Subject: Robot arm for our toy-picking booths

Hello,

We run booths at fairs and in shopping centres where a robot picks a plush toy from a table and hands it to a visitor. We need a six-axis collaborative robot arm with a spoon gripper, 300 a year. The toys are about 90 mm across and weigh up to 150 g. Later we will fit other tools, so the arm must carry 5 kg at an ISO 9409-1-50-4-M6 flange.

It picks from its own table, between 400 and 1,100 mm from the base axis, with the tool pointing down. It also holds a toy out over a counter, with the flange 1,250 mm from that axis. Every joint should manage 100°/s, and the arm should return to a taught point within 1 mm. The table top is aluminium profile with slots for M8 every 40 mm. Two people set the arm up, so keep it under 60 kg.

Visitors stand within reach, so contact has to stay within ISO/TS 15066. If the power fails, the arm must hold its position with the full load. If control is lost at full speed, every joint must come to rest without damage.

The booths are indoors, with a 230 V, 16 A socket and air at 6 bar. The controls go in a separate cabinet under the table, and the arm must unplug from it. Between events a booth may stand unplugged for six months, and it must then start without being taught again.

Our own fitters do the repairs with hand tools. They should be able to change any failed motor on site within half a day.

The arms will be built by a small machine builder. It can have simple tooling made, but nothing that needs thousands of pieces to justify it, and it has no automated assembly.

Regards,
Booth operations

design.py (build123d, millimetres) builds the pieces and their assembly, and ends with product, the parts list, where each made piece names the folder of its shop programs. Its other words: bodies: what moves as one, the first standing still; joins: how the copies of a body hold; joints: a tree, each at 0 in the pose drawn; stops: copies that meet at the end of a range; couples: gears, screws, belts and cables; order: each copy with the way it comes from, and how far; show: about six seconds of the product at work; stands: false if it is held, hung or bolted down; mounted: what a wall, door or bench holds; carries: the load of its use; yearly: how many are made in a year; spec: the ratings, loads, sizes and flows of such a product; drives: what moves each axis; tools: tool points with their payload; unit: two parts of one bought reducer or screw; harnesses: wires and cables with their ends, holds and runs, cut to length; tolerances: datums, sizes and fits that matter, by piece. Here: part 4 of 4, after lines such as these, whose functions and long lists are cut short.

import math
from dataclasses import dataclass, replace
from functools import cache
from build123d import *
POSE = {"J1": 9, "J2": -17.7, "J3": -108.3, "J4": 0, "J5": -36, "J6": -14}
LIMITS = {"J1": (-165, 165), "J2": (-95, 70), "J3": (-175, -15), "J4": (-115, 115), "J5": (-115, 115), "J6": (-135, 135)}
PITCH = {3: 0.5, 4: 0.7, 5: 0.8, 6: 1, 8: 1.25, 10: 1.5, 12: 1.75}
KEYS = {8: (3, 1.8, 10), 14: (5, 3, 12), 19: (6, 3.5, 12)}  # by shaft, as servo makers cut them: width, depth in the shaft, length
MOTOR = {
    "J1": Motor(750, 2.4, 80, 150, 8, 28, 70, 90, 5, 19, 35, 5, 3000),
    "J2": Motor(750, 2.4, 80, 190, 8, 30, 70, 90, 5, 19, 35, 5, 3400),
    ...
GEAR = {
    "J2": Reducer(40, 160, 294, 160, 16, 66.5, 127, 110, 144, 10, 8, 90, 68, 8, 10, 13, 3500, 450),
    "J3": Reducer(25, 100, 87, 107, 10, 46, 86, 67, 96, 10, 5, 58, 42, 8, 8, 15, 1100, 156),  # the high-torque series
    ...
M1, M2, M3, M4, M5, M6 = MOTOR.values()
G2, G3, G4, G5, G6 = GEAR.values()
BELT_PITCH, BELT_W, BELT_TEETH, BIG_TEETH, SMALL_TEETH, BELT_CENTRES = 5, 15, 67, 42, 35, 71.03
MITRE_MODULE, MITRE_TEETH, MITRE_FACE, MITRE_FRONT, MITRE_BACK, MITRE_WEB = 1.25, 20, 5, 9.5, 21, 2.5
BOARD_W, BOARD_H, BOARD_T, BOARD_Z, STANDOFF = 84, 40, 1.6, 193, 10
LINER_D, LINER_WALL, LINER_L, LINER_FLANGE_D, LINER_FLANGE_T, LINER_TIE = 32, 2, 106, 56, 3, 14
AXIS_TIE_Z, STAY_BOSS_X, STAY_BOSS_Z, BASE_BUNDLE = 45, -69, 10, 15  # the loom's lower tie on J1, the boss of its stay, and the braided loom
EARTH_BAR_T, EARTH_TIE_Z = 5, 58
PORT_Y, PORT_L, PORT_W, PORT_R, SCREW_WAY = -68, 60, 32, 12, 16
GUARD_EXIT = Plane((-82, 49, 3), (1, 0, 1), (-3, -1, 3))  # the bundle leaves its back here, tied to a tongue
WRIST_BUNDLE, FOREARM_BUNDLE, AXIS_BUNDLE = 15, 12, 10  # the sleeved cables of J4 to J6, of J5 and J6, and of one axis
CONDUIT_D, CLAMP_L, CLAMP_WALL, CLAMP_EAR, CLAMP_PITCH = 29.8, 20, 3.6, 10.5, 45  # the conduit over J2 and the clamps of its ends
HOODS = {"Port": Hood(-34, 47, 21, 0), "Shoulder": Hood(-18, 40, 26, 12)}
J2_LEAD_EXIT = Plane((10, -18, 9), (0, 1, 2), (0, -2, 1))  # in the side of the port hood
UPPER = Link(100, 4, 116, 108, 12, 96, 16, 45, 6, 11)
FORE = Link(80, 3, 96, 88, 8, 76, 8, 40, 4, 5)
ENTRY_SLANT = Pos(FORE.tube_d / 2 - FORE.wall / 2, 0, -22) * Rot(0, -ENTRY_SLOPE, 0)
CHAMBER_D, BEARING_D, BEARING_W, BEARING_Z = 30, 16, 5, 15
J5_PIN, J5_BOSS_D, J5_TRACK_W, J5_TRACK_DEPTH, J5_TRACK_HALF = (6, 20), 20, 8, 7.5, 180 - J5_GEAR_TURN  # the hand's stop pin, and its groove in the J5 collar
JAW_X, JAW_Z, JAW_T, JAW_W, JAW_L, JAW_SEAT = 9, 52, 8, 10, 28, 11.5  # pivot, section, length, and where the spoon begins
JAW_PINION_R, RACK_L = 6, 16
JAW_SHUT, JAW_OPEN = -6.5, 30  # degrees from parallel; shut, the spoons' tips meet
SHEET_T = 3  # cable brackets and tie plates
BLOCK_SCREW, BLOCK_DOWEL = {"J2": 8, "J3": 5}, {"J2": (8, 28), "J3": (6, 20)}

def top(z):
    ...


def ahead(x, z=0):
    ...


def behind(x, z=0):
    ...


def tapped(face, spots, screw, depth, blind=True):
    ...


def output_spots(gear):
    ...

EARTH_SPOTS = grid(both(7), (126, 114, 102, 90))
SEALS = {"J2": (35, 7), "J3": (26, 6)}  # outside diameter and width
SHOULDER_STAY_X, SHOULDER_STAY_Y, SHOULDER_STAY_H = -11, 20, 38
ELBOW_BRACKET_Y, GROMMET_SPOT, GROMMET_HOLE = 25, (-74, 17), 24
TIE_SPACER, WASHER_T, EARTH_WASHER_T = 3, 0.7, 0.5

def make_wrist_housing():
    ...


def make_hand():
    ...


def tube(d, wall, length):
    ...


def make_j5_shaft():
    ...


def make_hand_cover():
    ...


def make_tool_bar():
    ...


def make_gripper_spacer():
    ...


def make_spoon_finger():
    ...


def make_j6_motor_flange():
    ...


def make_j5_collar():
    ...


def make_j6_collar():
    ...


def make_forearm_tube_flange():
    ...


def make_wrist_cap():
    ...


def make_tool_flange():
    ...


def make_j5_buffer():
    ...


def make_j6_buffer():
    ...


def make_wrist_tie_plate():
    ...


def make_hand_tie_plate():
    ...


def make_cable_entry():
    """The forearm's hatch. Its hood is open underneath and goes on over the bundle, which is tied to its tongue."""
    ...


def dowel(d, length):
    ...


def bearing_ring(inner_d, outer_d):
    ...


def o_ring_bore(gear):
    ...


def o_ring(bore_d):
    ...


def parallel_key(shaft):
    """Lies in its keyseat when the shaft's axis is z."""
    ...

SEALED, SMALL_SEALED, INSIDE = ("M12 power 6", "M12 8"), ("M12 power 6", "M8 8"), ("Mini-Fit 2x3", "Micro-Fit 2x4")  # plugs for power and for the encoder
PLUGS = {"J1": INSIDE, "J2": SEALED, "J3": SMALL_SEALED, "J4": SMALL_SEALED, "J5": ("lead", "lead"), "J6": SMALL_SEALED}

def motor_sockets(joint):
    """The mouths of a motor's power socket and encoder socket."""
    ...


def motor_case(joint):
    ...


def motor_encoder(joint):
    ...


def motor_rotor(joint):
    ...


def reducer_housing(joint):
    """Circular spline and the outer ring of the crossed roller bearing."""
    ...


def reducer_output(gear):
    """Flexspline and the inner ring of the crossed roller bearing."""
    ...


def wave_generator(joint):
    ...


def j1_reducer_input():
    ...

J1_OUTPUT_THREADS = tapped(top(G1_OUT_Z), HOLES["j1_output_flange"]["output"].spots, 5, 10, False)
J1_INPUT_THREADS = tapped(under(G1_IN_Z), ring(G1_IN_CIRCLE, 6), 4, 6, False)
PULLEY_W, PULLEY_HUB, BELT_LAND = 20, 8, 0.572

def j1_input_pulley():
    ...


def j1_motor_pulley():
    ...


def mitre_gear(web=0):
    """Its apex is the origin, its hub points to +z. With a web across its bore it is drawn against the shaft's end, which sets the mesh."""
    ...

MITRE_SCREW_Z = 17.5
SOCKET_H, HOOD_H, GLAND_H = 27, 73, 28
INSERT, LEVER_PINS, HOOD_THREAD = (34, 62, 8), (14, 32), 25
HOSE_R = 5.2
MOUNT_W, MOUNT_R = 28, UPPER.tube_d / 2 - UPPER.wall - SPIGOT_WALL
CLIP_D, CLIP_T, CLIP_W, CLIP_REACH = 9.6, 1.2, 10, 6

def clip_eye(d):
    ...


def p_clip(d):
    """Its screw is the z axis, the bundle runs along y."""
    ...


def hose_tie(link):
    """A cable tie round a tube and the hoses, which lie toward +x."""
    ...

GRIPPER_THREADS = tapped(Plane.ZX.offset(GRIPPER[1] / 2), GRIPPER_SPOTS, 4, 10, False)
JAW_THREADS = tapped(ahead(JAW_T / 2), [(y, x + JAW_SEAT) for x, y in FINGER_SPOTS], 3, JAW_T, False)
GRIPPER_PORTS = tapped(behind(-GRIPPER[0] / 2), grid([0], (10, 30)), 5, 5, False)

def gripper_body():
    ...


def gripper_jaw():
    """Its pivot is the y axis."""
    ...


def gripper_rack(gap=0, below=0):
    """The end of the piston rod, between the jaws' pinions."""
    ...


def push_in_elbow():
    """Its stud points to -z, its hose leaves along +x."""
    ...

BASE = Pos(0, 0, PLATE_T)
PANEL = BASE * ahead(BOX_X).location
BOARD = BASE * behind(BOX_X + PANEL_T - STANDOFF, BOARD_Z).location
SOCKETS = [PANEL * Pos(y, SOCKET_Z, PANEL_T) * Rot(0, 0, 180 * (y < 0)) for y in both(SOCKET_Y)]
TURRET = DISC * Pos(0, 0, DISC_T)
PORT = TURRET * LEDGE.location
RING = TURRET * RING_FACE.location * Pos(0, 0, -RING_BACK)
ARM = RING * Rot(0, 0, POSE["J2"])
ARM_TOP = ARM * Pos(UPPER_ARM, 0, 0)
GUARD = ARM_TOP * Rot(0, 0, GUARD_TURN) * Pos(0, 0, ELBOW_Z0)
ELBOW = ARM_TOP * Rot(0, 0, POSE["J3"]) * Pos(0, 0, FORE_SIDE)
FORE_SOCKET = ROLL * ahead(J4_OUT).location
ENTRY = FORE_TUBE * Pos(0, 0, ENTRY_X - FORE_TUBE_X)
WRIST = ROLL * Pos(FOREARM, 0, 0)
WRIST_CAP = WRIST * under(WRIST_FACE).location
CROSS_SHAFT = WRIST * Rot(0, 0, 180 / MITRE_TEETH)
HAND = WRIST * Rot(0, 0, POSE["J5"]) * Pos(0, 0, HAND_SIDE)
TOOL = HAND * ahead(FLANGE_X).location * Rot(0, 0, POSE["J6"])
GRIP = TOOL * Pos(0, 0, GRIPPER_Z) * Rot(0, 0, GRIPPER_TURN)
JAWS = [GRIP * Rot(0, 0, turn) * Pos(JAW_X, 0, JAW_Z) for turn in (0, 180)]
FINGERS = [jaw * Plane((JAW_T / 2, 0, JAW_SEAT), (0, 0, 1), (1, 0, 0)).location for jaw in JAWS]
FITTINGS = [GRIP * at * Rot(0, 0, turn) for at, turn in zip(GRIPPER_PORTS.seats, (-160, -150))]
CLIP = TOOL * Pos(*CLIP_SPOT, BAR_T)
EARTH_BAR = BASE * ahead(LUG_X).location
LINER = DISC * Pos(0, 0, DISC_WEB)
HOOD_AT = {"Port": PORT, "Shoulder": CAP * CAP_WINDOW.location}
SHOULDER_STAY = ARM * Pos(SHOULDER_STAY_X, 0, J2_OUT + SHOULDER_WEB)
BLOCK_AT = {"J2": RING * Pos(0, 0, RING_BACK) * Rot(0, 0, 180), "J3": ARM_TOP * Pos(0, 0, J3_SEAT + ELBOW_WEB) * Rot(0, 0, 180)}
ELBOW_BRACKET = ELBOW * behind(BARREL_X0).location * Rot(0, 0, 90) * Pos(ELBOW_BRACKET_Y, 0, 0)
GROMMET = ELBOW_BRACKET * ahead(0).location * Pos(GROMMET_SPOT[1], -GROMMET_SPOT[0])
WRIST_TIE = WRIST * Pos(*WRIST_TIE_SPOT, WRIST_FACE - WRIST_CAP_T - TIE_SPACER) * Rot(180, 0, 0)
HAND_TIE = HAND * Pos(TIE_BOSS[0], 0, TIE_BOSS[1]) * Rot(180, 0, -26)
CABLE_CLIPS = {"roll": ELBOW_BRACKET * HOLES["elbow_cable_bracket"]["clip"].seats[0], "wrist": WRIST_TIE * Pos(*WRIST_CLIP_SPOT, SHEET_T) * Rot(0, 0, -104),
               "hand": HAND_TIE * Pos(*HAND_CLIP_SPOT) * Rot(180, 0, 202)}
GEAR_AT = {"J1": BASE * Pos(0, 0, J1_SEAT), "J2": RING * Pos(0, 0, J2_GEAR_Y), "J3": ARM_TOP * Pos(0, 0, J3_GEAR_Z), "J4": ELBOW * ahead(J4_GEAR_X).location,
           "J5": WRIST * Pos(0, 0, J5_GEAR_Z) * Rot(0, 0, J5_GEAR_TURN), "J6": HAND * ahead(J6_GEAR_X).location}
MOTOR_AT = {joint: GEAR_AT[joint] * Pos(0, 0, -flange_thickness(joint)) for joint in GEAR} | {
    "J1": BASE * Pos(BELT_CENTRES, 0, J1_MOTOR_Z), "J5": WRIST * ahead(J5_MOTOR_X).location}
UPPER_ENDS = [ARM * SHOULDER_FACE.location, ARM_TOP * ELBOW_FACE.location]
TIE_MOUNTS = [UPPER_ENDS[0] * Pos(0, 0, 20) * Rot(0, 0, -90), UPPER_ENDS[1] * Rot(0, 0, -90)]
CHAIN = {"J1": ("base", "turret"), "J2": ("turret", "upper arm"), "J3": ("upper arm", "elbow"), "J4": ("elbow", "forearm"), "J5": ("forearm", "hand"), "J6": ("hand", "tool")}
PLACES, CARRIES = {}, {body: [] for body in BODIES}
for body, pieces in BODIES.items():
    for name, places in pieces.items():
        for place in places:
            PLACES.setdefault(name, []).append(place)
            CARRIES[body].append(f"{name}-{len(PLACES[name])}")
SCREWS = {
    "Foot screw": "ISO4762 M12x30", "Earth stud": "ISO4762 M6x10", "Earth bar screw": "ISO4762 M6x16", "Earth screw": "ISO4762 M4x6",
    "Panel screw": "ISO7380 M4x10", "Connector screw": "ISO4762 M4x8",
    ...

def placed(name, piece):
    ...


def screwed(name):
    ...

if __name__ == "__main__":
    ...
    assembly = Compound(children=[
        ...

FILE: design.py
        *placed("Forearm tube flange", make_forearm_tube_flange()),  # Forearm tube flange
        *placed("Cable entry", make_cable_entry()),  # Cable entry
        *screwed("Cable entry screw"),  # Cable entry screw
        *screwed("Forearm flange screw"),  # Forearm flange screw
        *screwed("Wrist flange screw"),  # Wrist flange screw
        *placed("Forearm hose tie", hose_tie(FORE)),  # Forearm hose tie
        *placed("Wrist housing", make_wrist_housing()),  # Wrist housing
        *placed("Wrist cap", make_wrist_cap()),  # Wrist cap
        *screwed("Wrist cap screw"),  # Wrist cap screw
        *placed("J5 buffer", make_j5_buffer()),  # J5 buffer
        *placed("Bearing outer ring", bearing_ring(10.7, BEARING_D)),  # Bearing outer ring
        *placed("Wrist tie plate", make_wrist_tie_plate()),  # Wrist tie plate
        *placed("Tie plate spacer", tube(7, 1.9, TIE_SPACER)),  # Tie plate spacer
        *screwed("Wrist tie screw"),  # Wrist tie screw
        *placed("J4 reducer output", reducer_output(G4)),  # J4 reducer output
        *placed("J5 reducer housing", reducer_housing("J5")),  # J5 reducer housing
        *placed("J5 motor", motor_case("J5")),  # J5 motor
        *placed("J5 encoder", motor_encoder("J5")),  # J5 encoder
        *screwed("J5 motor screw"),  # J5 motor screw
        *placed("J5 O-ring", o_ring(o_ring_bore(G5))),  # J5 O-ring
        *placed("J5 motor O-ring", o_ring(M5.pilot)),  # J5 motor O-ring
        *placed("J5 collar", make_j5_collar()),  # J5 collar
        *screwed("J5 reducer screw"),  # J5 reducer screw
        *placed("Hand", make_hand()),  # Hand
        *placed("J5 stop pin", dowel(*J5_PIN)),  # J5 stop pin
        *screwed("J5 output screw"),  # J5 output screw
        *placed("Hand cover", make_hand_cover()),  # Hand cover
        *screwed("Hand cover screw"),  # Hand cover screw
        *placed("Hand tie plate", make_hand_tie_plate()),  # Hand tie plate
        *screwed("Hand tie screw"),  # Hand tie screw
        *placed("J5 reducer output", reducer_output(G5)),  # J5 reducer output
        *placed("J6 reducer housing", reducer_housing("J6")),  # J6 reducer housing
        *placed("J6 motor", motor_case("J6")),  # J6 motor
        *placed("J6 encoder", motor_encoder("J6")),  # J6 encoder
        *screwed("J6 motor screw"),  # J6 motor screw
        *placed("J6 O-ring", o_ring(o_ring_bore(G6))),  # J6 O-ring
        *placed("J6 motor O-ring", o_ring(M6.pilot)),  # J6 motor O-ring
        *placed("J6 motor flange", make_j6_motor_flange()),  # J6 motor flange
        *placed("J6 collar", make_j6_collar()),  # J6 collar
        *placed("J6 buffer", make_j6_buffer()),  # J6 buffer
        *screwed("J6 reducer screw"),  # J6 reducer screw
        *placed("Tool flange", make_tool_flange()),  # Tool flange
        *screwed("J6 output screw"),  # J6 output screw
        *placed("Tool dowel", dowel(6, 16)),  # Tool dowel
        *placed("Tool bar", make_tool_bar()),  # Tool bar
        *screwed("Tool screw"),  # Tool screw
        *placed("Gripper spacer", make_gripper_spacer()),  # Gripper spacer
        *screwed("Spacer screw"),  # Spacer screw
        *placed("Gripper body", gripper_body()),  # Gripper body
        *screwed("Gripper screw"),  # Gripper screw
        *placed("Air fitting", push_in_elbow()),  # Air fitting
        *placed("Hose clip", p_clip(CLIP_D)),  # Hose clip
        *screwed("Hose clip screw"),  # Hose clip screw
        *placed("J6 reducer output", reducer_output(G6)),  # J6 reducer output
        *placed("J1 reducer input", j1_reducer_input()),  # J1 reducer input
        *placed("J1 input pulley", j1_input_pulley()),  # J1 input pulley
        *screwed("Pulley screw"),  # Pulley screw
        *placed("J1 motor pulley", j1_motor_pulley()),  # J1 motor pulley
        *screwed("Pulley set screw"),  # Pulley set screw
        *placed("J1 motor rotor", motor_rotor("J1")),  # J1 motor rotor
        *placed("J1 key", parallel_key(M1.shaft)),  # J1 key
        *placed("Mitre gear", mitre_gear()),  # Mitre gear
        *screwed("Mitre set screw"),  # Mitre set screw
        *placed("Motor mitre gear", mitre_gear(MITRE_WEB)),  # Motor mitre gear
        *screwed("Mitre end screw with thread lock"),  # Mitre end screw with thread lock
        *placed("J5 motor rotor", motor_rotor("J5")),  # J5 motor rotor
        *placed("J5 key", parallel_key(M5.shaft)),  # J5 key
        *placed("J5 shaft", make_j5_shaft()),  # J5 shaft
        *placed("J5 shaft key", parallel_key(8)),  # J5 shaft key
        *placed("Bearing inner ring", bearing_ring(8, 10.6)),  # Bearing inner ring
        *placed("J5 wave generator", wave_generator("J5")),  # J5 wave generator
        *screwed("J5 end screw with thread lock"),  # J5 end screw with thread lock
        *placed("Gripper jaw", gripper_jaw()),  # Gripper jaw
        *placed("Gripper rack", gripper_rack()),  # Gripper rack
        *placed("Spoon finger", make_spoon_finger()),  # Spoon finger
        *screwed("Finger screw"),  # Finger screw
        *placed("J2 motor rotor", motor_rotor("J2")),  # J2 motor rotor
        *placed("J2 key", parallel_key(M2.shaft)),  # J2 key
        *placed("J2 wave generator", wave_generator("J2")),  # J2 wave generator
        *screwed("J2 end screw with thread lock"),  # J2 end screw with thread lock
        *placed("J3 motor rotor", motor_rotor("J3")),  # J3 motor rotor
        *placed("J3 key", parallel_key(M3.shaft)),  # J3 key
        *placed("J3 wave generator", wave_generator("J3")),  # J3 wave generator
        *screwed("J3 end screw with thread lock"),  # J3 end screw with thread lock
        *placed("J4 motor rotor", motor_rotor("J4")),  # J4 motor rotor
        *placed("J4 key", parallel_key(M4.shaft)),  # J4 key
        *placed("J4 wave generator", wave_generator("J4")),  # J4 wave generator
        *screwed("J4 end screw with thread lock"),  # J4 end screw with thread lock
        *placed("J6 motor rotor", motor_rotor("J6")),  # J6 motor rotor
        *placed("J6 key", parallel_key(M6.shaft)),  # J6 key
        *placed("J6 wave generator", wave_generator("J6")),  # J6 wave generator
        *screwed("J6 end screw with thread lock"),  # J6 end screw with thread lock
    ])


# ---------------------------------------------------------------- product
def point(frame, *at):
    return [round(v, 3) for v in (frame * Pos(*at)).position]


def way(frame, *along):
    return [round(v, 6) for v in ((frame * Pos(*along)).position - frame.position).normalized()]


def moves(frame, *steps):
    return [[round(v, 3) for v in (frame * Pos(*step)).position - frame.position] for step in steps]


def made(material, finish, *names):
    return {name: {"folder": name.lower().replace(" ", "_"), "material": material, "finish": finish} for name in names}


def bought(name, material, finish, grams, *threads):
    return {"bought": name, "material": material, "finish": finish, "grams": round(grams, 1)} | ({"threads": [t for some in threads for t in some]} if threads else {})


def female(holes):
    return [{"male": False, "d": holes.thread, "pitch": PITCH[holes.thread], "from": point(at, 0, 0, 0), "to": point(at, 0, 0, -holes.thread_depth)} for at in holes.seats]


def gland_thread(d, z, length):
    return [{"male": False, "d": d, "pitch": 1.5, "from": [0, 0, z], "to": [0, 0, z - length]}]


def male(d, length, pitch=None):
    return [{"male": True, "d": d, "pitch": pitch or PITCH[d], "from": [0, 0, 0], "to": [0, 0, -length]}]


RED, BLACK, ALLOY, SHEET_ALLOY = "#a5201f paint", "#151517 paint", "aluminium 6061-T6", "aluminium 5052-H32"
CONNECTOR = "heavy-duty connector size 10B, 42 pins, 250 V 10 A, bulkhead housing with lever, hood and gland"
J1_GEAR = "strain wave reducer, hollow unit 32, 100 to 1, 137 N m, bore 36, with centring rim"
AIR_GRIPPER = "angular gripper: double-acting air cylinder with rack and pinion, bore 20, 6 bar, -10 to 30 degrees and 0.5 N m a jaw"
PIECES = {
    # The castings are treated to T6 before they are machined
    **made("aluminium A356", BLACK, "Base"),
    **made("aluminium A356", RED, "Turret", "Shoulder socket", "Elbow socket", "Elbow housing", "Wrist housing", "Hand"),
    **made(ALLOY, RED, "J2 motor flange", "J6 motor flange", "J4 collar", "J5 collar", "J6 collar", "Upper tube flange", "Forearm tube flange", "Shoulder cap", "Forearm socket",
           "Wrist cap", "Hand cover"),
    **made(ALLOY, BLACK, "J3 motor flange"),
    **made(ALLOY, "aluminium", "Adapter plate", "J1 output flange", "Upper tube", "Forearm tube", "Tool bar", "Gripper spacer", "J1 motor beam"),
    **made(SHEET_ALLOY, BLACK, "Rear panel", "Battery cover"),
    **made(SHEET_ALLOY, "aluminium", "Rating plate"),
    **made("mild steel S235", "zinc steel", "J1 motor plate", "Base cable stay", "Shoulder cable stay", "Elbow cable bracket", "Wrist tie plate", "Hand tie plate"),
    **made("structural steel S355", "zinc steel", "J1 stop keeper"),
    **made("brass C260", "tinned brass", "Earth bar"),
    **made("rubber PU", "black rubber", "J1 buffer", "J2 buffer", "J3 buffer", "J4 buffer", "J5 buffer", "J6 buffer"),
    **made("stainless steel 420", "stainless steel", "Spoon finger"),
    **made("steel C45", "blackened steel", "Tool flange", "J5 shaft", "J1 stop dog", "J2 stop block", "J3 stop block"),
    **made("PA12", "#26262a plastic", "Cable guard", "Cable entry", "Cable tube", "Port hood", "Port cradle", "Shoulder hood", "Shoulder cradle"),
    **made("FR4", "green", "Battery board"),
    **{name: {"bought": size, "finish": RED if "flange screw" in name or name == "J2 reducer screw" else "blackened steel"} for name, size in SCREWS.items()},
    "Foot dowel": {"bought": "ISO2338 8x24"}, "Tool dowel": {"bought": "ISO2338 6x16"}, "Flange dowel": {"bought": "ISO2338 3x8"}, "Tube pin": {"bought": "ISO2338 3x8"},
    "J3 stop pin": bought("hardened dowel pin ISO 8734 12 x 60", "bearing steel", "bright steel", 53),
    **{f"{joint} stop dowel": {"bought": f"ISO2338 {d}x{length}"} for joint, (d, length) in BLOCK_DOWEL.items()},
    "J5 stop pin": bought("hardened dowel pin ISO 8734 6 x 20", "bearing steel", "bright steel", 4.4),
    "Motor plate washer": {"bought": "ISO7089 M6"}, "J2 output washer": {"bought": "ISO7089 M10"},
    "Bearing inner ring": {"bought": "BEARING 688"}, "Bearing outer ring": {"bought": "BEARING 688"},
    "Connector housing": bought(CONNECTOR, "aluminium", "#77797c paint", 140),
    "Connector hood": bought(CONNECTOR, "aluminium", "#77797c paint", 190, gland_thread(HOOD_THREAD, SOCKET_H + HOOD_H, 10)),
    "Connector lever": bought(CONNECTOR, "steel", "#8a8c8f plastic", 45), "Hood gland": bought(CONNECTOR, "brass", "nickel", 60, male(HOOD_THREAD, 8, 1.5)),
    "Board standoff": bought(f"hexagon standoff M3 x {STANDOFF}, tapped through", "brass", "nickel", 1.6, female(tapped(top(STANDOFF), [(0, 0)], 3, STANDOFF))),
    "J1 reducer housing": bought(J1_GEAR, "alloy steel", "grey steel", 3060),
    "J1 reducer output": bought(J1_GEAR, "bearing steel", "bright steel", 900, female(J1_OUTPUT_THREADS)),
    "J1 reducer input": bought(J1_GEAR, "alloy steel", "bright steel", 400, female(J1_INPUT_THREADS)),
    "J1 belt": bought("timing belt HTD 5M, 15 wide, endless, 335 long, 67 teeth", "rubber", "black rubber", 17) | {"flexible": True},
    "J1 input pulley": bought("timing pulley HTD 5M, 42 teeth, 15 mm belt, bore 36, six holes", "aluminium", "aluminium", 115),
    "J1 motor pulley": bought("timing pulley HTD 5M, 35 teeth, 15 mm belt, flanged, bore 19, keyway", "aluminium", "aluminium", 125,
                              female(tapped(behind(-17, -(PULLEY_W + PULLEY_HUB) / 2), [(0, 0)], 5, 7.5))),
    "Mitre gear": bought("mitre bevel gear, module 1.25, 20 teeth, hardened, bore 8, keyway", "alloy steel", "blackened steel", 19, female(tapped(behind(-8, MITRE_SCREW_Z), [(0, 0)], 3, 4))),
    "Motor mitre gear": bought("mitre bevel gear, module 1.25, 20 teeth, hardened, stepped bore 8 for an end screw, keyway", "alloy steel", "blackened steel", 20),
    "J5 shaft key": bought("parallel key DIN 6885 A 3 x 3 x 10", "steel", "bright steel", 0.6),
    "Turret plug": bought(f"sealing plug for a {SCREW_WAY} bore, NBR", "rubber NBR", "black rubber", 1.2),
    "Tie mount": bought(f"adhesive cable tie mount {MOUNT_W} x {MOUNT_W} for curved faces", "PA6", "black plastic", 2),
    "Toothed washer": bought("toothed lock washer DIN 6798 A 6.4", "spring steel", "zinc steel", 0.3),
    "Earth washer": bought("toothed lock washer DIN 6798 A 4.3", "spring steel", "zinc steel", 0.1),
    "Elbow cable clip": bought(f"rubber-lined P-clip for {FOREARM_BUNDLE} mm", "steel", "zinc steel", 5),
    "Wrist cable clip": bought(f"rubber-lined P-clip for {AXIS_BUNDLE} mm", "steel", "zinc steel", 4),
    "Elbow grommet": bought(f"slit cable grommet {WRIST_BUNDLE} x {GROMMET_HOLE} x {SHEET_T}", "rubber", "black rubber", 1.5),
    "Tie plate spacer": bought(f"spacer sleeve 3.2 x 7 x {TIE_SPACER}", "brass", "nickel", 0.8),
    "Elbow plug": bought("sealing plug for a 56 bore, NBR", "rubber NBR", "black rubber", 10),
    "Upper hose tie": bought("cable tie 4.8 x 400", "PA6", "white plastic", 2) | {"flexible": True},
    "Forearm hose tie": bought("cable tie 4.8 x 300", "PA6", "white plastic", 2) | {"flexible": True},
    "Hose clip": bought("P-clip for 9.5 mm", "PA6", "black plastic", 1),
    "Gripper body": bought(AIR_GRIPPER, "aluminium", "aluminium", 180, female(GRIPPER_THREADS), female(GRIPPER_PORTS)),
    "Gripper jaw": bought(AIR_GRIPPER, "stainless steel", "stainless steel", 18, female(JAW_THREADS)),
    "Gripper rack": bought(AIR_GRIPPER, "stainless steel", "stainless steel", 7),
    "Air fitting": bought("push-in elbow, M5, for 4 mm hose", "brass", "nickel", 5, male(5, 3.5)),
}
for joint, motor in MOTOR.items():
    unit = (f"AC servo motor {motor.watts} W, 200 V, {motor.torque} N m, 3000 rpm (5000 at most), {motor.side} x {motor.length}, "
            f"with {'shaft oil seal, ' * (motor.side == 40)}brake {motor.torque} N m and absolute encoder")
    width, _, length = KEYS[motor.shaft]
    PIECES |= {
        f"{joint} motor": bought(unit, "aluminium", "#1c1c1e paint", 0.74 * motor.grams),
        f"{joint} encoder": bought(unit, "aluminium", "#1c1c1e paint" if joint == "J2" else "#7d7c7a paint", 0.06 * motor.grams),
        f"{joint} motor rotor": bought(unit, "steel", "bright steel", 0.2 * motor.grams, female(tapped(top(motor.shaft_l), [(0, 0)], motor.end_screw, 2.2 * motor.end_screw))),
        f"{joint} key": bought(f"parallel key DIN 6885 A {width} x {width} x {length}", "steel", "bright steel", 0.007 * width * width * length)}
for joint, gear in GEAR.items():
    unit = f"strain wave reducer, cup unit {gear.size}, {gear.ratio} to 1, {gear.torque} N m, with crossed roller bearing for a tilting moment of {gear.tilt} N m"
    PIECES |= {
        f"{joint} reducer housing": bought(unit, "alloy steel", "grey steel", 0.55 * gear.grams),
        f"{joint} reducer output": bought(unit, "bearing steel", "bright steel", 0.28 * gear.grams, female(tapped(top(gear.length), output_spots(gear), gear.out_screw, 1.7 * gear.out_screw))),
        f"{joint} wave generator": bought(unit, "bearing steel", "bright steel", 0.17 * gear.grams),
        f"{joint} O-ring": {"bought": f"ORING {o_ring_bore(gear)}x1.5"}}
for joint in ("J4", "J5", "J6"):
    PIECES[f"{joint} motor O-ring"] = {"bought": f"ORING {MOTOR[joint].pilot}x1.5"}
for joint, (d, width) in SEALS.items():
    PIECES[f"{joint} shaft seal"] = bought(f"radial shaft seal {MOTOR[joint].shaft} x {d} x {width}, NBR", "rubber NBR", "black rubber", 6)


def copies(*names):
    """All copies of the pieces; a copy's own name stands for itself."""
    return [copy for name in names for copy in ([f"{name}-{k + 1}" for k in range(len(PLACES[name]))] if name in PLACES else [name])]


def place_of(copy):
    name, _, number = copy.rpartition("-")
    return PLACES[name][int(number) - 1]


def put(names, frame=None, along=(0, 0, 1), travel=80):
    return {"put": copies(*names.split(", "))} | ({"from": way(frame, *along), "travel": travel} if frame is not None else {})


def fasten(names, travel=45):
    return put(names, place_of(copies(*names.split(", "))[0]), travel=travel)


def group(name, *steps):
    return {"group": name, "steps": list(steps)}


def servo(joint):
    return f"{joint} motor, {joint} motor rotor, {joint} encoder"


def reducer(joint, along):
    at = GEAR_AT[joint]
    return [group(f"{joint} reducer", put(f"{joint} reducer housing, {joint} reducer output"), put(f"{joint} O-ring", at, BACK)), put(f"@{joint} reducer", at, along, 160)]


def cam_on_shaft(joint):
    at = MOTOR_AT[joint]
    return [put(f"{joint} key", at, SIDE, 6), put(f"{joint} wave generator", at), fasten(f"{joint} end screw with thread lock")]


def drive(joint):
    at = MOTOR_AT[joint]
    seal = put(f"{joint} shaft seal", at) if joint in SEALS else put(f"{joint} motor O-ring", at, BACK)
    return group(f"{joint} drive", put(f"{joint} motor flange"), seal, put(servo(joint), at, BACK), fasten(f"{joint} motor screw", 200), *cam_on_shaft(joint))


def collar(joint):
    return [*reducer(joint, OUT), put(f"{joint} collar", GEAR_AT[joint]), fasten(f"{joint} reducer screw")]


def each(names):
    return [fasten(copy, 30) for copy in names]


def buffer_layers(joint, frame):
    return [put(f"{joint} buffer-{k}, {joint} buffer-{k + 1}", frame, travel=110) for k in (1, 3)]


def stop(joint):
    at = BLOCK_AT[joint]
    return [group(f"{joint} stop", put(f"{joint} stop block"), put(f"{joint} stop dowel", at, BACK)), put(f"@{joint} stop", at), fasten(f"{joint} stop screw", 110), *buffer_layers(joint, at)]


def clamp_conduit(end):
    """The cradle slides in under the conduit, and the hood over the loom from behind."""
    ways = {f"{end} cradle": (4, 80), f"{end} hood": (9, -120), f"{end} hood screw-1, {end} hood screw-2": (20, 80), f"{end} hood screw-3": (20, -80)}
    return [put(names) | {"path": moves(HOOD_AT[end], (0, 0, lift), (slide, 0, 0))} for names, (lift, slide) in ways.items()]


def clip_cable(clip, number):
    return [put(clip, place_of(clip), travel=20), fasten(f"Cable clip screw-{number}", 20)]


def tube_flange(copy, end, screws):
    """The flange of the first to fourth tube end goes onto its socket."""
    at = place_of(copy)
    return [group(f"flange {end}", put(copy), put(f"Flange dowel-{end}", at, BACK)), put(f"@flange {end}", at, travel=140), fasten(screws, 140)]


def tube_end(end):
    return each([f"Tube pin-{end}", f"Tube screw-{2 * end - 1}", f"Tube screw-{2 * end}"])


OUT, BACK, SIDE = (0, 0, 1), (0, 0, -1), (1, 0, 0)
# Reducers and mitre gears are greased as they go in, and the wrist cap is bedded on flange sealant.
# The J1 reducer's pulley is lowered into the slack belt; the tension screw then draws the belt to 120 N a strand, and the plate is clamped.
# Each tube end is pinned and screwed while its epoxy is wet: dowel and pin set the twist, the faced end the length.
# The seats of flanges and tube screws are masked from paint and anodising, so that each link is one conductor.
ORDER = [
    put("Adapter plate"), fasten("Foot dowel"),
    group("J1 reducer", put("J1 reducer housing, J1 reducer output, J1 reducer input"), put("J1 input pulley", BASE, BACK), fasten("Pulley screw")),
    group("J1 drive", put("J1 motor plate"), put(servo("J1"), BASE, BACK, 120), fasten("J1 motor screw", 170), put("J1 key", BASE, SIDE), put("J1 motor pulley", BASE),
          fasten("Pulley set screw"), put("J1 belt") | {"path": [[BELT_CENTRES, 0, 0], [0, 0, 40]]},
          put("J1 motor beam", BASE, SIDE), fasten("Motor plate washer", 150), fasten("Motor plate screw", 150), fasten("Belt tension screw")),
    group("base", put("Base"), put("Rating plate", PLACES["Rating plate"][0]), put("Base cable stay", BASE, BACK), fasten("Stay screw-1, Stay screw-2"),
          put("@J1 drive") | {"path": [[25, 0, 0], [0, 0, 15.5], [200, 0, 0]]}, fasten("Beam screw", 70), put("@J1 reducer", BASE, travel=120), fasten("J1 reducer screw", 60),
          put("J1 stop dog", BASE), *buffer_layers("J1", BASE), put("J1 stop keeper", BASE), fasten("J1 keeper screw", 60),
          put("Earth bar", EARTH_BAR), fasten("Toothed washer-1, Toothed washer-2", 60), fasten("Earth bar screw", 70), fasten("Earth washer", 60), fasten("Earth screw", 60),
          put("J1 output flange", BASE), fasten("J1 output screw"), put("Cable tube", BASE, travel=130), fasten("Cable tube screw")),
    put("@base", BASE), fasten("Foot screw", 300),
    put("Turret", BASE), fasten("Turret screw", 240), fasten("Turret plug"), *stop("J2"),
    *reducer("J2", BACK), fasten("J2 keeper screw", 110), drive("J2"), put("@J2 drive", RING, BACK, 120), fasten("J2 reducer screw", 240), fasten("Grease plug", 200),
    *clamp_conduit("Port"),
    put("Shoulder socket", ARM, travel=120), fasten("J2 output washer", 120), fasten("J2 output screw", 120),
    put("Shoulder cable stay", ARM, travel=120), fasten("Stay screw-3, Stay screw-4, Toothed washer-3", 120), fasten("Earth stud", 120),
    *tube_flange("Upper tube flange-1", 1, "Shoulder flange screw"), *each(copies("Neck set screw")[:UPPER.count]), put("Tie mount-1", UPPER_ENDS[0]),
    put("Upper tube", UPPER_ENDS[0]), *tube_end(1),
    group("elbow socket", put("Elbow socket"), *tube_flange("Upper tube flange-2", 2, "Elbow flange screw"), *each(copies("Neck set screw")[UPPER.count:]),
          *stop("J3"), put("Tie mount-2", UPPER_ENDS[1])),
    put("@elbow socket", UPPER_ENDS[0]), *tube_end(2),
    *reducer("J3", BACK), fasten("J3 keeper screw", 110), drive("J3"), put("@J3 drive", ARM, BACK, 120), fasten("J3 reducer screw", 200),
    group("elbow", put("Elbow housing"), put("J3 stop pin", ELBOW, BACK)), put("@elbow", ARM), fasten("J3 output screw", 130), put("Elbow plug", ARM),
    put("J4 motor O-ring", MOTOR_AT["J4"], BACK, 110), put(servo("J4"), MOTOR_AT["J4"], BACK, 110), fasten("J4 motor screw", 140), *cam_on_shaft("J4"), *collar("J4"), put("J4 buffer", GEAR_AT["J4"]),
    put("Elbow cable bracket", ELBOW_BRACKET), fasten("Elbow bracket screw", 110), put("Elbow grommet", GROMMET), *clip_cable("Elbow cable clip-1", 1),
    put("Forearm socket", FORE_SOCKET), fasten("J4 output screw"),
    *tube_flange("Forearm tube flange-1", 3, "Forearm flange screw"), *each(copies("Forearm set screw")), put("Forearm tube", FORE_SOCKET), *tube_end(3),
    group("J5 shaft", put("J5 shaft"), put("J5 shaft key-1", CROSS_SHAFT, SIDE), put("Mitre gear", WRIST, BACK), fasten("Mitre set screw"),
          put("Bearing inner ring-1, Bearing outer ring-1", WRIST), put("Bearing inner ring-2, Bearing outer ring-2", WRIST, BACK), put("J5 shaft key-2", CROSS_SHAFT, SIDE)),
    group("J5 drive", put(servo("J5")), put("J5 motor O-ring", MOTOR_AT["J5"]), put("J5 key", MOTOR_AT["J5"], SIDE), put("Motor mitre gear", MOTOR_AT["J5"]),
          fasten("Mitre end screw with thread lock")),
    group("wrist", put("Wrist housing"), put("@J5 shaft", WRIST, BACK, 100), put("Wrist cap", WRIST_CAP), fasten("Wrist cap screw"),
          put("Tie plate spacer", WRIST_TIE), put("Wrist tie plate", WRIST_TIE), fasten("Wrist tie screw"), put("@J5 drive", MOTOR_AT["J5"], BACK), fasten("J5 motor screw", 140),
          put("J5 wave generator", WRIST), fasten("J5 end screw with thread lock"), *collar("J5"), *clip_cable("Wrist cable clip-1", 2), *tube_flange("Forearm tube flange-2", 4, "Wrist flange screw")),
    put("@wrist", WRIST, SIDE, 140), *tube_end(4),
    put("J5 buffer", WRIST), group("hand", put("Hand"), put("J5 stop pin", HAND, BACK)),
    put("@hand", HAND), fasten("J5 output screw", 90), drive("J6"), put("@J6 drive", HAND, SIDE, 110), *collar("J6"), put("J6 buffer", GEAR_AT["J6"]), put("Hand cover", HAND), fasten("Hand cover screw"),
    put("Hand tie plate", HAND_TIE), fasten("Hand tie screw"), *clip_cable("Wrist cable clip-2", 3), put("Tool flange", TOOL), fasten("J6 output screw"),
    put("Cable entry", ENTRY, SIDE), *each(copies("Cable entry screw")),
    put("Shoulder cap") | {"path": moves(HOOD_AT["Shoulder"], (0, 0, 5), (0, -160, 0))}, fasten("Shoulder cap screw"), *clamp_conduit("Shoulder"),
    put("Cable guard", GUARD, BACK, 120), fasten("Guard screw", 120),
    group("panel", put("Rear panel"), *[put(", ".join(f"{name}-{k}" for name in ("Connector housing", "Connector hood", "Connector lever", "Hood gland")), PANEL) for k in (1, 2)],
          fasten("Connector screw", 140)),  # the hoods belong to the cabinet's leads and are latched on last
    put("@panel", PANEL), fasten("Panel screw", 140),
    group("battery", put("Battery cover"), put("Board standoff", BOARD), fasten("Standoff screw"), put("Battery board", BOARD), fasten("Board screw")),
    put("@battery", PANEL, travel=160), fasten("Battery cover screw", 140),
    group("bar", put("Tool bar"), put("Tool dowel", TOOL, BACK), put("Gripper spacer", TOOL), fasten("Spacer screw"), put("Hose clip", TOOL), fasten("Hose clip screw")),
    put("@bar", TOOL), fasten("Tool screw", 260),
    group("gripper", put("Gripper body, Gripper rack, Gripper jaw"), fasten("Air fitting"),
          put("Spoon finger-1", FINGERS[0]), fasten("Finger screw-1, Finger screw-2"), put("Spoon finger-2", FINGERS[1]), fasten("Finger screw-3, Finger screw-4")),
    put("@gripper", TOOL, travel=200), fasten("Gripper screw", 80), put("Upper hose tie, Forearm hose tie") | {"in_place": "tied"},
]


def hinge(name, fixed, moving, frame, **more):
    return {"name": name, "type": "hinge", "on": fixed, "moves": moving, "at": point(frame, 0, 0, 0), "axis": way(frame, *OUT)} | more


PAYLOAD = 5  # kg
RACK_STEP = math.radians(JAW_PINION_R)  # mm a degree
RATINGS = {"J1": (137, 333, 150), "J2": (288, 500, 120), "J3": (87, 204, 180), "J4": (24, 70, 180), "J5": (22, 54, 180), "J6": (7.8, 28, 180)}  # N m, N m, degrees a second

# Supply, all from the cabinet, which holds the mains fuses, the six drives and the two-channel stop circuit; on a stop the drives slow the arm, the brakes close and the drives are cut:
#   near connector: U, V, W and PE of each drive, 200 V (J1, J2 4.2 A, J3 2.6 A, J4 to J6 1.1 A; peaks three times that), and its brake relay's 24 V, 0.4 A
#   far connector: 5 V, 0.1 A, and an RS-485 pair, each screened, from each drive to its encoder
#   battery board: 3.6 V, 2.4 Ah, fused; 0.2 mA to the six encoders' turn counters while the cabinet is off
# Outside the castings and the conduit, each motor has a jacketed power cable and a screened encoder cable, with sealed and screwed plugs (IP67); crimp housings lie behind covers.
# One 2.5 mm2 wire joins the near insert's earth contact, which makes first and breaks last, to the earth bar on the base; there each PE wire has a screw of its own.
# The upper arm has an earth stud; each other link is earthed by the motor that stands on it.
# The looms part in the turret, behind the shoulder cap and under the forearm's hatch, and are made and tested with their plugs on.
# Through J1 the loom is tied on the axis, with slack, at two points 242 mm apart, and twists 680 degrees a metre each way: it has only fine single wires and 2.5 mm pairs, which take 800, in a loose braid.
# The gripper's 5/2 valve stands off the robot.
AMPS = {"J1": 4.2, "J2": 4.2, "J3": 2.6, "J4": 1.1, "J5": 1.1, "J6": 1.1}
POWER_CORES = [("U", 0.75, "red"), ("V", 0.75, "white"), ("W", 0.75, "black"), ("PE", 0.75, "green-yellow"), ("BRK+", 0.34, "yellow"), ("BRK-", 0.34, "blue")]
ENCODER_CORES = [("5V", "red"), ("0V", "black"), ("SD+", "blue"), ("SD-", "violet"), ("VB", "orange"), ("GND", "brown"), ("SCREEN", "grey")]
USES = ("power", "encoder")
# The frame of each inline plug pair, z toward the tool
TURRET_PAIRS = {f"J2 {use}": TURRET * Plane((x, -28, 26), (0, 0, 1), (0, -1, 0)).location for use, x in zip(USES, (16, 30))}
SHOULDER_PAIRS = {f"{joint} {use}": ARM * ahead(x, z).location * Pos(y, 0) for joint, y in zip(("J3", "J4", "J5", "J6"), (-30, -10, 10, 30)) for use, x, z in zip(USES, (50, 56), (98, 80))}
FOREARM_PAIRS = {f"{joint} {use}": ENTRY * Pos(x, y, 38) * Rot(0, 0, 90) for joint, x in (("J5", 21), ("J6", 7)) for use, y in zip(USES, (-7, 9))}


def plugs(joint, after, exit=None):
    """The two ends at a motor."""
    mouths = [MOTOR_AT[joint] * mouth.location for mouth in motor_sockets(joint)]
    return {f"{joint} {use}": {"on": f"{joint} {'motor' if joint == 'J6' else 'encoder'}-1", "by": kind, "at": point(at, 0, 0, 0), "out": way(at, *OUT), "row": way(at, *SIDE),
                               "keyed": "each branch reaches only its own motor"} | ({"after": after} if after else {}) | ({"exit": way(MOTOR_AT[joint], *exit)} if exit else {})
            for use, kind, at in zip(USES, PLUGS[joint], mouths)}


def inline(place, joints, out, mates=None):
    """One half of each of the axes' plug pairs; the other half is in the named loom, or in the axis's own."""
    pairs, body, after = {"turret": (TURRET_PAIRS, "turret", "Cable tube screw-1"), "shoulder": (SHOULDER_PAIRS, "upper arm", "J3 keeper screw-1"),
                          "forearm": (FOREARM_PAIRS, "forearm", "Tube screw-8")}[place]
    return {f"{place} {name}": {"by": INSIDE[name.endswith("encoder")], "body": body, "at": point(at, 0, 0, 0), "out": way(at, *out), "row": way(at, *SIDE), "after": after,
                                "keyed": "numbered sleeves and a coding rib for each axis", "mates": f"{mates or name[:2]}.{place} {name}"} for name, at in pairs.items() if name[:2] in joints}


def hold(how, copy, frame, at, along):
    return ({how: copy} if how else {}) | {"at": point(frame, *at), "along": way(frame, *along)}


def led(frame, *points):
    return [point(frame, *p) for p in points]


def run(cover, *via):
    return {"via": list(via), "cover": cover}


def clipped(copy, where, d):
    return hold("by", copy, CABLE_CLIPS[where], clip_eye(d), (0, 1, 0))


def power_cores(joint):
    """Net, pin, size, colour and amps."""
    return [("PE" if net == "PE" else f"{joint}_{net}", n, size, colour, AMPS[joint] if n < 4 else 0.4 * (n > 4)) for n, (net, size, colour) in enumerate(POWER_CORES, 1)]


def encoder_cores(joint):
    """Net, pin, colour and amps."""
    battery = {"VB": f"VB{joint[1]}", "GND": "GND"}
    return [(battery.get(net, f"{joint}_{net}"), n, colour, 0.1 * (n < 5)) for n, (net, colour) in enumerate(ENCODER_CORES, 1)]


def motor_cables(source, targets):
    """Each motor's two cables, from a plug pair to the next or to the motor; the earth core is 0.75 mm2 throughout."""
    cables = []
    for joint, target in targets.items():
        make_up, most, d = ("4x0.75+2x0.34", 0.75, 6.4) if AMPS[joint] > 2 else ("5x0.34+1x0.75", 0.34, 5.4)
        ends = [{"from": f"{source} {joint} {use}", "to": f"{target} {joint} {use}".strip()} for use in USES]
        cables += [{"kind": f"{make_up} torsion robot cable, ETFE cores, PUR jacket, 600 V", "d": d, **ends[0],
                    "cores": [[net, str(n), str(n), f"{colour} {size if net == 'PE' else min(size, most)} mm2", amps] for net, n, size, colour, amps in power_cores(joint)]},
                   {"kind": "3x2x0.14 screened torsion robot cable with drain wire", "d": 4.4, **ends[1],
                    "cores": [[net, str(n), str(n), colour, amps] for net, n, colour, amps in encoder_cores(joint)]}]
    return {"cables": cables}


def base_wiring(targets):
    """Single wires and thin screened pairs, from the rear panel, the earth bar and the battery board."""
    cables, wires = [], [["PE", "panel power.PE", "supply earth.1", "2.5 mm2 green-yellow flex"], ["PE", "arm earth.1", "shoulder earth.1", "1.5 mm2 green-yellow PTFE flex"]]
    for axis, (joint, target) in enumerate(targets.items()):
        to, (*signals, plus, minus, screen) = f"{target} {joint}".strip(), encoder_cores(joint)
        wires += [[net, f"{joint} earth.1" if net == "PE" else f"panel power.{6 * axis + n}", f"{to} power.{n}", f"{size} mm2 {colour} PTFE flex 600 V", amps] for net, n, size, colour, amps in power_cores(joint)]
        wires += [[net, f"cell.{2 * axis + k}", f"{to} encoder.{n}", f"AWG26 {colour} PTFE flex 600 V", 0.001] for k, (net, n, colour, _) in enumerate((plus, minus), 1)]
        for k in range(2):
            pair = [*signals[2 * k:2 * k + 2], screen]  # at the arm's end the two drain wires are twisted into one contact for 0.2 to 0.5 mm2
            cables += [{"kind": "2x0.14 screened twisted pair, FEP torsion robot cable", "d": 2.5, "from": "panel encoder", "to": f"{to} encoder",
                        "cores": [[net, str(6 * axis + 3 * k + m), str(n), colour, amps] for m, (net, n, colour, amps) in enumerate(pair, 1)]}]
    return {"cables": cables, "wires": wires}


EARTHS = [f"{name} earth" for name in ("supply", *MOTOR, "arm")]
SHOULDER_TAILS = {"J5": 60, "J6": 80, "J4": 100, "J3": 120}  # staggered, so that the housings pass J1 one after another
HARNESSES = [
    # Laid while the base is open underneath: its arm end, which has only crimp housings and a ring, goes up through the cable tube. The turret is lowered over it, and it hangs
    # from the port, clear of the J2 drive. The conduit is of the divisible kind and is snapped round it afterwards; it lies in a loop that rolls about J2.
    {"name": "Base", "after": "Cable tube screw-1",

     "ends": {
         **{f"panel {use}": {"on": "Rear panel-1", "drawn": f"Connector housing-{k + 1}", "by": "heavy-duty 42", "amps": 10, "at": point(at, 0, 0, -8), "out": way(at, *BACK), "keyed": "coding pins"}
            for k, (use, at) in enumerate(zip(USES, SOCKETS))},
         "cell": {"board": "Battery board-1", "ref": "J1"},
         **{name: {"on": copy, "by": "ring M4", "at": point(EARTH_BAR, y, z, EARTH_BAR_T), "out": way(EARTH_BAR, y, 0, 0), "row": way(EARTH_BAR, *OUT)}
            for name, copy, (y, z) in zip(EARTHS, copies("Earth screw"), EARTH_SPOTS)},
         "shoulder earth": {"on": "Earth stud-1", "by": "ring M6", "at": point(PLACES["Toothed washer"][2], 0, 0, 0), "out": way(ARM, *SIDE), "row": way(ARM, *OUT), "after": "Earth stud-1"},
         **plugs("J1", None), **inline("turret", MOTOR, BACK), **inline("shoulder", MOTOR, BACK, "Arm")},
     "holds": {
         "bar": hold("tie", "Earth bar-1", EARTH_BAR, (0, EARTH_TIE_Z, EARTH_BAR_T + BASE_BUNDLE / 2), SIDE),
         "stay": hold("tie", "Base cable stay-1", BASE, (0, 0, AXIS_TIE_Z), OUT),
         "tube": hold("tie", "Cable tube-1", LINER, (0, 0, LINER_TIE), OUT),
         **{name: hold("by", f"{end} hood-1", HOOD_AT[end] * HOODS[end].mouth.location, (0, 0, -CLAMP_L / 2), OUT) | {"after": f"{end} hood screw-1"} for name, end in (("port", "Port"), ("cap", "Shoulder"))},
         "shoulder": hold("tie", "Shoulder cable stay-1", SHOULDER_STAY, (SHEET_T + 7, SHOULDER_STAY_Y, SHOULDER_STAY_H), (0, -1, 0)) | {"after": "Earth stud-1"}},
     "runs": [
         run("braid", "panel power", 135, *led(BASE, (142, -15, 105), (136, 15, 92), (130, 25, 70)), "bar"),
         ["panel power", 85, EARTHS[0]],
         *[[name, z - (10 if y < 0 else 25), *led(BASE, (130, 4 * y, z - 8), (130, 20, 72)), "bar"] for name, (y, z) in zip(EARTHS[1:], EARTH_SPOTS[1:])],
         run("braid", "panel encoder", 120, *led(BASE, (136, 42, 98), (130, 42, 66)), "bar"),
         run("braid", "cell", 200, *led(BASE, (150, 0, 145), (144, 10, 120), (140, 36, 76)), "bar"),
         run("braid", "bar", 90, *led(BASE, (136, -28, 52), (144, -24, 36)), "J1 power"),
         run("braid", "bar", 120, *led(BASE, (132, -30, 50), (146, -22, 40), (146, 2, 32)), "J1 encoder"),
         run("braid", "bar", 235, *led(BASE, (118, -40, 50), (85, -53, 32), (40, -52, 16), (8, -30, 12)), "stay"),
         run("braid", "stay", 245, "tube"),
         *[["tube", length, f"turret {name}"] for name, length in zip(TURRET_PAIRS, (50, 70))],
         run("braid", "tube", 150, *led(TURRET, (-8, -20, 31), (-18, -45, 37), (-14, -66, 50), (5, -74, 64)), "port"),
         run("conduit 22", "port", 683, *led(RING, (-79, 124, -53), (-112, 173, 26), (-145, 153, 118), (-160, 81, 184), (-146, -13, 210), (-76, -79, 196)), "cap"),
         run("braid", "cap", 165, *led(ARM, (37, -20, 143), (40, 5, 116), (28, 38, 104), (7, 44, 95)), "shoulder"),
         ["shoulder", 110, "shoulder earth"],
         *[["shoulder", SHOULDER_TAILS[name[:2]] + 10 * name.endswith("encoder"), f"shoulder {name}"] for name in SHOULDER_PAIRS]],
     **base_wiring({"J1": "", "J2": "turret", "J3": "shoulder", "J4": "shoulder", "J5": "shoulder", "J6": "shoulder"})},
    {"name": "J2", "after": "Cable tube screw-1",  # its motor plugs pass out through the port as the turret is lowered
     "ends": {**inline("turret", MOTOR, OUT, "Base"), **plugs("J2", "Port hood screw-1", (-1, 0, 0))},
     "holds": {
         "hood": hold("tie", "Port hood-1", PORT * J2_LEAD_EXIT.location, (0, 0, 12), OUT) | {"after": "Port hood screw-1"},
         "fork": hold(None, None, RING, (-116, 24, -190), (-0.3, 0, -1))},
     "runs": [
         *[[f"turret {name}", length, "hood"] for name, length in zip(TURRET_PAIRS, (68, 76))],
         run("sleeve", "hood", 102, "fork"), ["fork", 135, "J2 power"], ["fork", 145, "J2 encoder"]],
     **motor_cables("turret", {"J2": ""})},
    {"name": "Arm", "after": "J3 keeper screw-1",  # drawn through the tube once the J3 reducer is in, and laid in the way of the elbow socket, where the J3 drive passes it
     "ends": {
         **inline("shoulder", MOTOR, OUT, "Base"), **plugs("J3", "J3 reducer screw-1", OUT), **plugs("J4", "Elbow grommet-1"),
         **inline("forearm", MOTOR, BACK)},
     "holds": {
         "neck": hold("tie", "Tie mount-1", TIE_MOUNTS[0], (MOUNT_R - 16, 0, MOUNT_W / 2), OUT),
         "arm": hold("tie", "Tie mount-2", TIE_MOUNTS[1], (MOUNT_R - 16, 0, MOUNT_W / 2), BACK),
         "way": hold("by", "tape", ARM_TOP * Rot(0, 0, 116), (G3.circle / 2 + 0.5, 0, 36), (0, -1, -1)) | {"on": "Elbow socket-1"},
         "J3": hold("by", "tape", ARM_TOP * Rot(0, 0, 182), (G3.circle / 2 + 3.5, 0, 18), BACK) | {"on": "Elbow socket-1"},
         "guard": hold("tie", "Cable guard-1", GUARD * GUARD_EXIT.location, (0, 0, 21), OUT),
         "elbow": hold("by", "Elbow grommet-1", GROMMET, (0, 0, SHEET_T / 2), OUT),
         "roll": clipped("Elbow cable clip-1", "roll", FOREARM_BUNDLE),
         "entry": hold("tie", "Cable entry-1", ENTRY * ENTRY_SLANT, (0.8, 0, -24), OUT),
         "forearm": hold(None, None, ENTRY * ENTRY_SLANT, (0, 0, 14), OUT)},
     "runs": [
         *[[f"shoulder {name}", (106 if "power" in name else 94) + 7 * (name[:2] in ("J3", "J6")), "neck"] for name in SHOULDER_PAIRS],
         run("braid", "neck", 455, "arm"),
         ["arm", 72.5, "J3"], ["J3", 91, "J3 power"], ["J3", 94, "J3 encoder"],
         run("braid", "arm", 99, "way", 123, *led(GUARD, (-30, 37, 0), (-39, 47, -20), (-60, 53, -20)), "guard"),
         run("sleeve", "guard", 412, *led(ELBOW, (-71, -108, -137), (-92, -140, -113), (-129, -153, -94), (-168, -138, -80), (-189, -99, -72), (-184, -56, -66), (-162, -19, -53), (-135, 6, -28)), "elbow"),
         ["elbow", 148, *led(ELBOW, (-122, 19, 62), (-125, 20, 93), (-103, 9, 112), (-83, -1, 93)), "J4 power"],
         ["elbow", 135, *led(ELBOW, (-117, 22, 52), (-96, 22, 80), (-70, 6, 70)), "J4 encoder"],
         run("sleeve", "elbow", 205, *led(ELBOW, (-128, 12, 68), (-152, -12, 72), (-148, -40, 46)), "roll"),
         run("sleeve", "roll", 470, *led(ELBOW, (-20, -50, 52), (50, -56, 90), (130, -60, 108), (190, -58, 90), (232, -53, 58)), "entry"),
         run("sleeve", "entry", 38.1, "forearm"),
         *[["forearm", length, f"forearm {name}"] for name, length in zip(FOREARM_PAIRS, (40, 43.5, 47.5, 50))]],
     **motor_cables("shoulder", {"J3": "", "J4": "", "J5": "forearm", "J6": "forearm"})},
    # The wrist's two looms are laid on the bench; they slide into the tube with the J5 motor, and are plugged through the hatch
    {"name": "J5", "after": "Wrist flange screw-1",
     "ends": {**inline("forearm", ["J5"], OUT, "Arm"), **plugs("J5", None)},
     "runs": [[f"forearm J5 {use}", 80, f"J5 {use}"] for use in USES],
     **motor_cables("forearm", {"J5": ""})},
    {"name": "J6", "after": "J5 reducer screw-1",
     "ends": {**inline("forearm", ["J6"], OUT, "Arm"), **plugs("J6", "Hand tie screw-1")},
     "holds": {
         "motor": hold("by", "tape", WRIST, (-145, 0, -24.5), SIDE) | {"on": "J5 encoder-1"},
         "wrist": clipped("Wrist cable clip-1", "wrist", AXIS_BUNDLE),
         "hand": clipped("Wrist cable clip-2", "hand", AXIS_BUNDLE)},
     "runs": [
         *[[f"forearm J6 {use}", 98, "motor"] for use in USES],
         run("sleeve", "motor", 142, *led(WRIST, (-80, -1, -27), (-52, -3, -30), (-30, -4, -37)), "wrist"),
         run("sleeve", "wrist", 312, *led(WRIST, (28, 5, -46), (68, -3, -57), (99, -30, -53), (110, -57, -26), (104, -66, 15), (89, -47, 49), (76, -10, 61)), "hand"),
         ["hand", 125, *led(HAND, (38, 72, -38), (29, 100, -32), (25, 106, -10), (25, 88, 2)), "J6 power"],
         ["hand", 122, *led(HAND, (32, 74, -38), (14, 94, -27), (5, 82, -4)), "J6 encoder"]],
     **motor_cables("forearm", {"J6": ""})},
    {"name": "Air",  # cut long enough for the whole range of every joint
     "ends": {"valve": {"by": "open", "at": [225, -205, 6], "out": [-0.3, 0.95, 0.1]},
              **{name: {"on": f"Air fitting-{k + 1}", "by": "fitting", "at": point(at, 12, 0, 8), "out": way(at, *SIDE)} for k, (name, at) in enumerate(zip(("open", "close"), FITTINGS))}},
     "holds": {**{f"tie {k + 1}": hold("by", copy, place_of(copy), ((UPPER if k < 2 else FORE).tube_d / 2 + HOSE_R, 0, 0), OUT) for k, copy in enumerate(copies("Upper hose tie", "Forearm hose tie"))},
               "bracket": hold("tie", "Elbow cable bracket-1", ELBOW_BRACKET, (SHEET_T + HOSE_R + 0.3, -61, 66), BACK),
               "bar": hold("by", "Hose clip-1", CLIP, clip_eye(CLIP_D), (0, 1, 0))},
     "runs": [
         run("spiral", "valve", 1020, [198, -115, 28], [186, -80, 160], [186, -30, 275], [180, 90, 335], [130, 160, 420], [56, 125, 511], [12, 76, 571], "tie 1"),
         run("spiral", "tie 1", 332, "tie 2"),
         run("spiral", "tie 2", 420, [-112, 55, 985], [-75, 70, 1025], [-48, 125, 1075], [-55, 185, 1135], [-90, 205, 1140], "bracket"),
         run("spiral", "bracket", 365, *led(ELBOW, (-40, -64, 55), (30, -66, 80), (95, -58, 40)), "tie 3"),
         run("spiral", "tie 3", 214, "tie 4"),
         run("spiral", "tie 4", 650, [-560, 70, 805], [-570, -30, 745], [-585, -95, 670], [-640, -30, 612], [-700, 100, 598], "bar"),
         ["bar", 74, "open"], ["bar", 100, "close"]],
     "cables": [{"kind": "blue PU hose 4x2.5", "d": 4, "from": "valve", "to": end} for end in ("open", "close")]},
    *[{"name": f"Cabinet {name} lead",
       "ends": {"hood": {"on": f"Connector hood-{k + 1}", "drawn": f"Hood gland-{k + 1}", "by": "heavy-duty 42", "amps": 10, "keyed": "coding pins",
                         "at": point(at, 0, 0, SOCKET_H + HOOD_H + GLAND_H), "out": way(at, *OUT)},
                "cabinet": {"by": "open", "at": [256 - 19 * k, -196 + 8 * k, 9], "out": [0.45, 0.9, 0]}},
       "runs": [["hood", *way_down, "cabinet"]],
       "cables": [{"kind": f"flexible {name} cable, ready-made", "d": 17, "from": "hood", "to": "cabinet", "amps": amps}]}
      for k, (name, amps, at, way_down) in enumerate(zip(("power", "encoder"), (4.2, 0.1), SOCKETS, (
          [290, [335, -45, 122], [348, -90, 80], [305, -140, 30]], [335, [345, 12, 120], [350, -50, 72], [290, -115, 24]])))],
]

product = {
    "name": "Six-axis collaborative robot arm with spoon gripper",
    "yearly": 300,
    "pieces": PIECES,
    "bodies": CARRIES,
    "joins": [
        *[[copy, "Upper tube-1", "glue"] for copy in copies("Upper tube flange")],
        *[[copy, "Forearm tube-1", "glue"] for copy in copies("Forearm tube flange")],
        *[[copy, "Upper tube-1", "tie"] for copy in copies("Upper hose tie")],
        *[[copy, "Forearm tube-1", "tie"] for copy in copies("Forearm hose tie")],
        *[[copy, "Adapter plate-1", "press"] for copy in copies("Foot dowel")],
        *[[f"{joint} shaft seal-1", f"{joint} motor flange-1", "press"] for joint in SEALS],
        *[[copy, "J5 shaft-1", "press"] for copy in copies("Bearing inner ring")],
        *[[copy, seat, "glue"] for joint, seat in (("J2", "J2 stop block-1"), ("J3", "J3 stop block-1"), ("J4", "J4 collar-1"), ("J5", "J5 collar-1"), ("J6", "J6 collar-1"))
          for copy in copies(f"{joint} buffer")],
        *[[pin, flange, "press"] for name in ("Flange dowel", "Tube pin") for pin, flange in zip(copies(name), copies("Upper tube flange", "Forearm tube flange"))],
        *[[mount, flange, "glue"] for mount, flange in zip(copies("Tie mount"), copies("Upper tube flange"))],
        *[[copy, "Turret-1", "press"] for copy in copies("Turret plug")],
        ["Tool dowel-1", "Tool bar-1", "press"], ["Elbow plug-1", "Elbow housing-1", "press"], ["J3 stop pin-1", "Elbow housing-1", "press"], ["J5 stop pin-1", "Hand-1", "press"],
        ["Rating plate-1", "Base-1", "glue"]],
    "joints": [
        *[hinge(joint, *CHAIN[joint], GEAR_AT[joint], range=[round(end - POSE[joint], 1) for end in LIMITS[joint]]) for joint in CHAIN],
        *[hinge(f"{joint} rotor", CHAIN[joint][0], f"{joint} rotor", MOTOR_AT[joint]) for joint in CHAIN],
        *[hinge(f"{joint} input", CHAIN[joint][0], f"{joint} input", GEAR_AT[joint]) for joint in ("J1", "J5")],
        *[hinge(body, "tool", body, jaw * Rot(-90, 0, 0), range=[JAW_SHUT, JAW_OPEN]) for body, jaw in zip(("jaw", "second jaw"), JAWS)],
        hinge("piston", "tool", "piston", GRIP * Pos(0, 0, JAW_Z), type="slide", range=[RACK_STEP * JAW_SHUT, RACK_STEP * JAW_OPEN])],
    # The six ranges are the controller's; each joint meets its buffers OVERRUN further on.
    "stops": [{"joint": "jaw", "at": JAW_SHUT, "between": ["Spoon finger-1", "Spoon finger-2"]}, {"joint": "jaw", "at": JAW_OPEN, "between": ["Gripper jaw-1", "Gripper body-1"]}],
    "couples": [
        {"follows": "J1 input", "drive": "J1", "ratio": -100, "between": ["J1 reducer input-1", "J1 reducer output-1"], "unit": True},
        {"follows": "J1 rotor", "drive": "J1 input", "between": ["J1 motor pulley-1", "J1 input pulley-1"], "belt": "J1 belt-1"},
        *[{"follows": f"{joint} input" if joint == "J5" else f"{joint} rotor", "drive": joint, "ratio": -gear.ratio,
           "between": [f"{joint} wave generator-1", f"{joint} reducer output-1"], "unit": True} for joint, gear in GEAR.items()],
        {"follows": "J5 rotor", "drive": "J5 input", "ratio": -1, "between": ["Motor mitre gear-1", "Mitre gear-1"]},
        {"follows": "piston", "drive": "jaw", "ratio": RACK_STEP, "between": ["Gripper rack-1", "Gripper jaw-1"], "unit": True},
        {"follows": "second jaw", "drive": "piston", "ratio": 1 / RACK_STEP, "between": ["Gripper jaw-2", "Gripper rack-1"], "unit": True}],
    "drives": [
        *[{"joint": joint, "by": [f"{joint} motor-1", f"{joint} motor rotor-1"], "rated": rated, "peak": peak, "speed": speed, "brake": True} for joint, (rated, peak, speed) in RATINGS.items()],
        {"joint": "jaw", "by": ["Gripper body-1", "Gripper jaw-1"], "rated": 0.5, "peak": 0.55, "speed": 300}],
    "tools": [{"on": "Tool flange-1", "at": point(TOOL, 0, 0, 0), "payload_kg": PAYLOAD}],
    "carries": [{"on": ["Tool flange-1"], "newtons": 9.81 * PAYLOAD}],
    "harnesses": HARNESSES,
    "order": ORDER,
    "show": [
        {"move": {"J1": -15, "J2": -26, "J3": -7, "J5": 15, "J6": 60, "jaw": JAW_OPEN}, "seconds": 1.4},
        {"move": {"jaw": 4}, "seconds": 0.4},
        {"move": {"J2": 10, "J3": 15, "J5": -40}, "seconds": 1.1},
        {"move": {"J1": 65, "J2": -12, "J3": 40, "J4": 60, "J5": 20, "J6": -60}, "seconds": 1.6},
        {"move": {"jaw": JAW_OPEN}, "seconds": 0.4},
        {"move": {"J1": 0, "J2": 0, "J3": 0, "J4": 0, "J5": 0, "J6": 0, "jaw": 0}, "seconds": 1.5}],
    "tolerances": {"together": [["Adapter plate", "Base"], ["J2 stop block", "Turret"], ["J3 stop block", "Elbow socket"]]},  # the castings' dowel holes are then opened to a slip fit
    "stands": False,
    "mounted": ["Adapter plate-1"],  # on six M8 slot screws of the table
    "spec": {"grams": 50000, "watts": 2150, "mates": [["Tool flange-1", "PCD 50"]],
             "flows": [{"of": "air", "bar": 6, "in": point(at, 8, 0, 8), "out": point(at, 0, 0, -3), "bore": 1.5} for at in FITTINGS]},
}
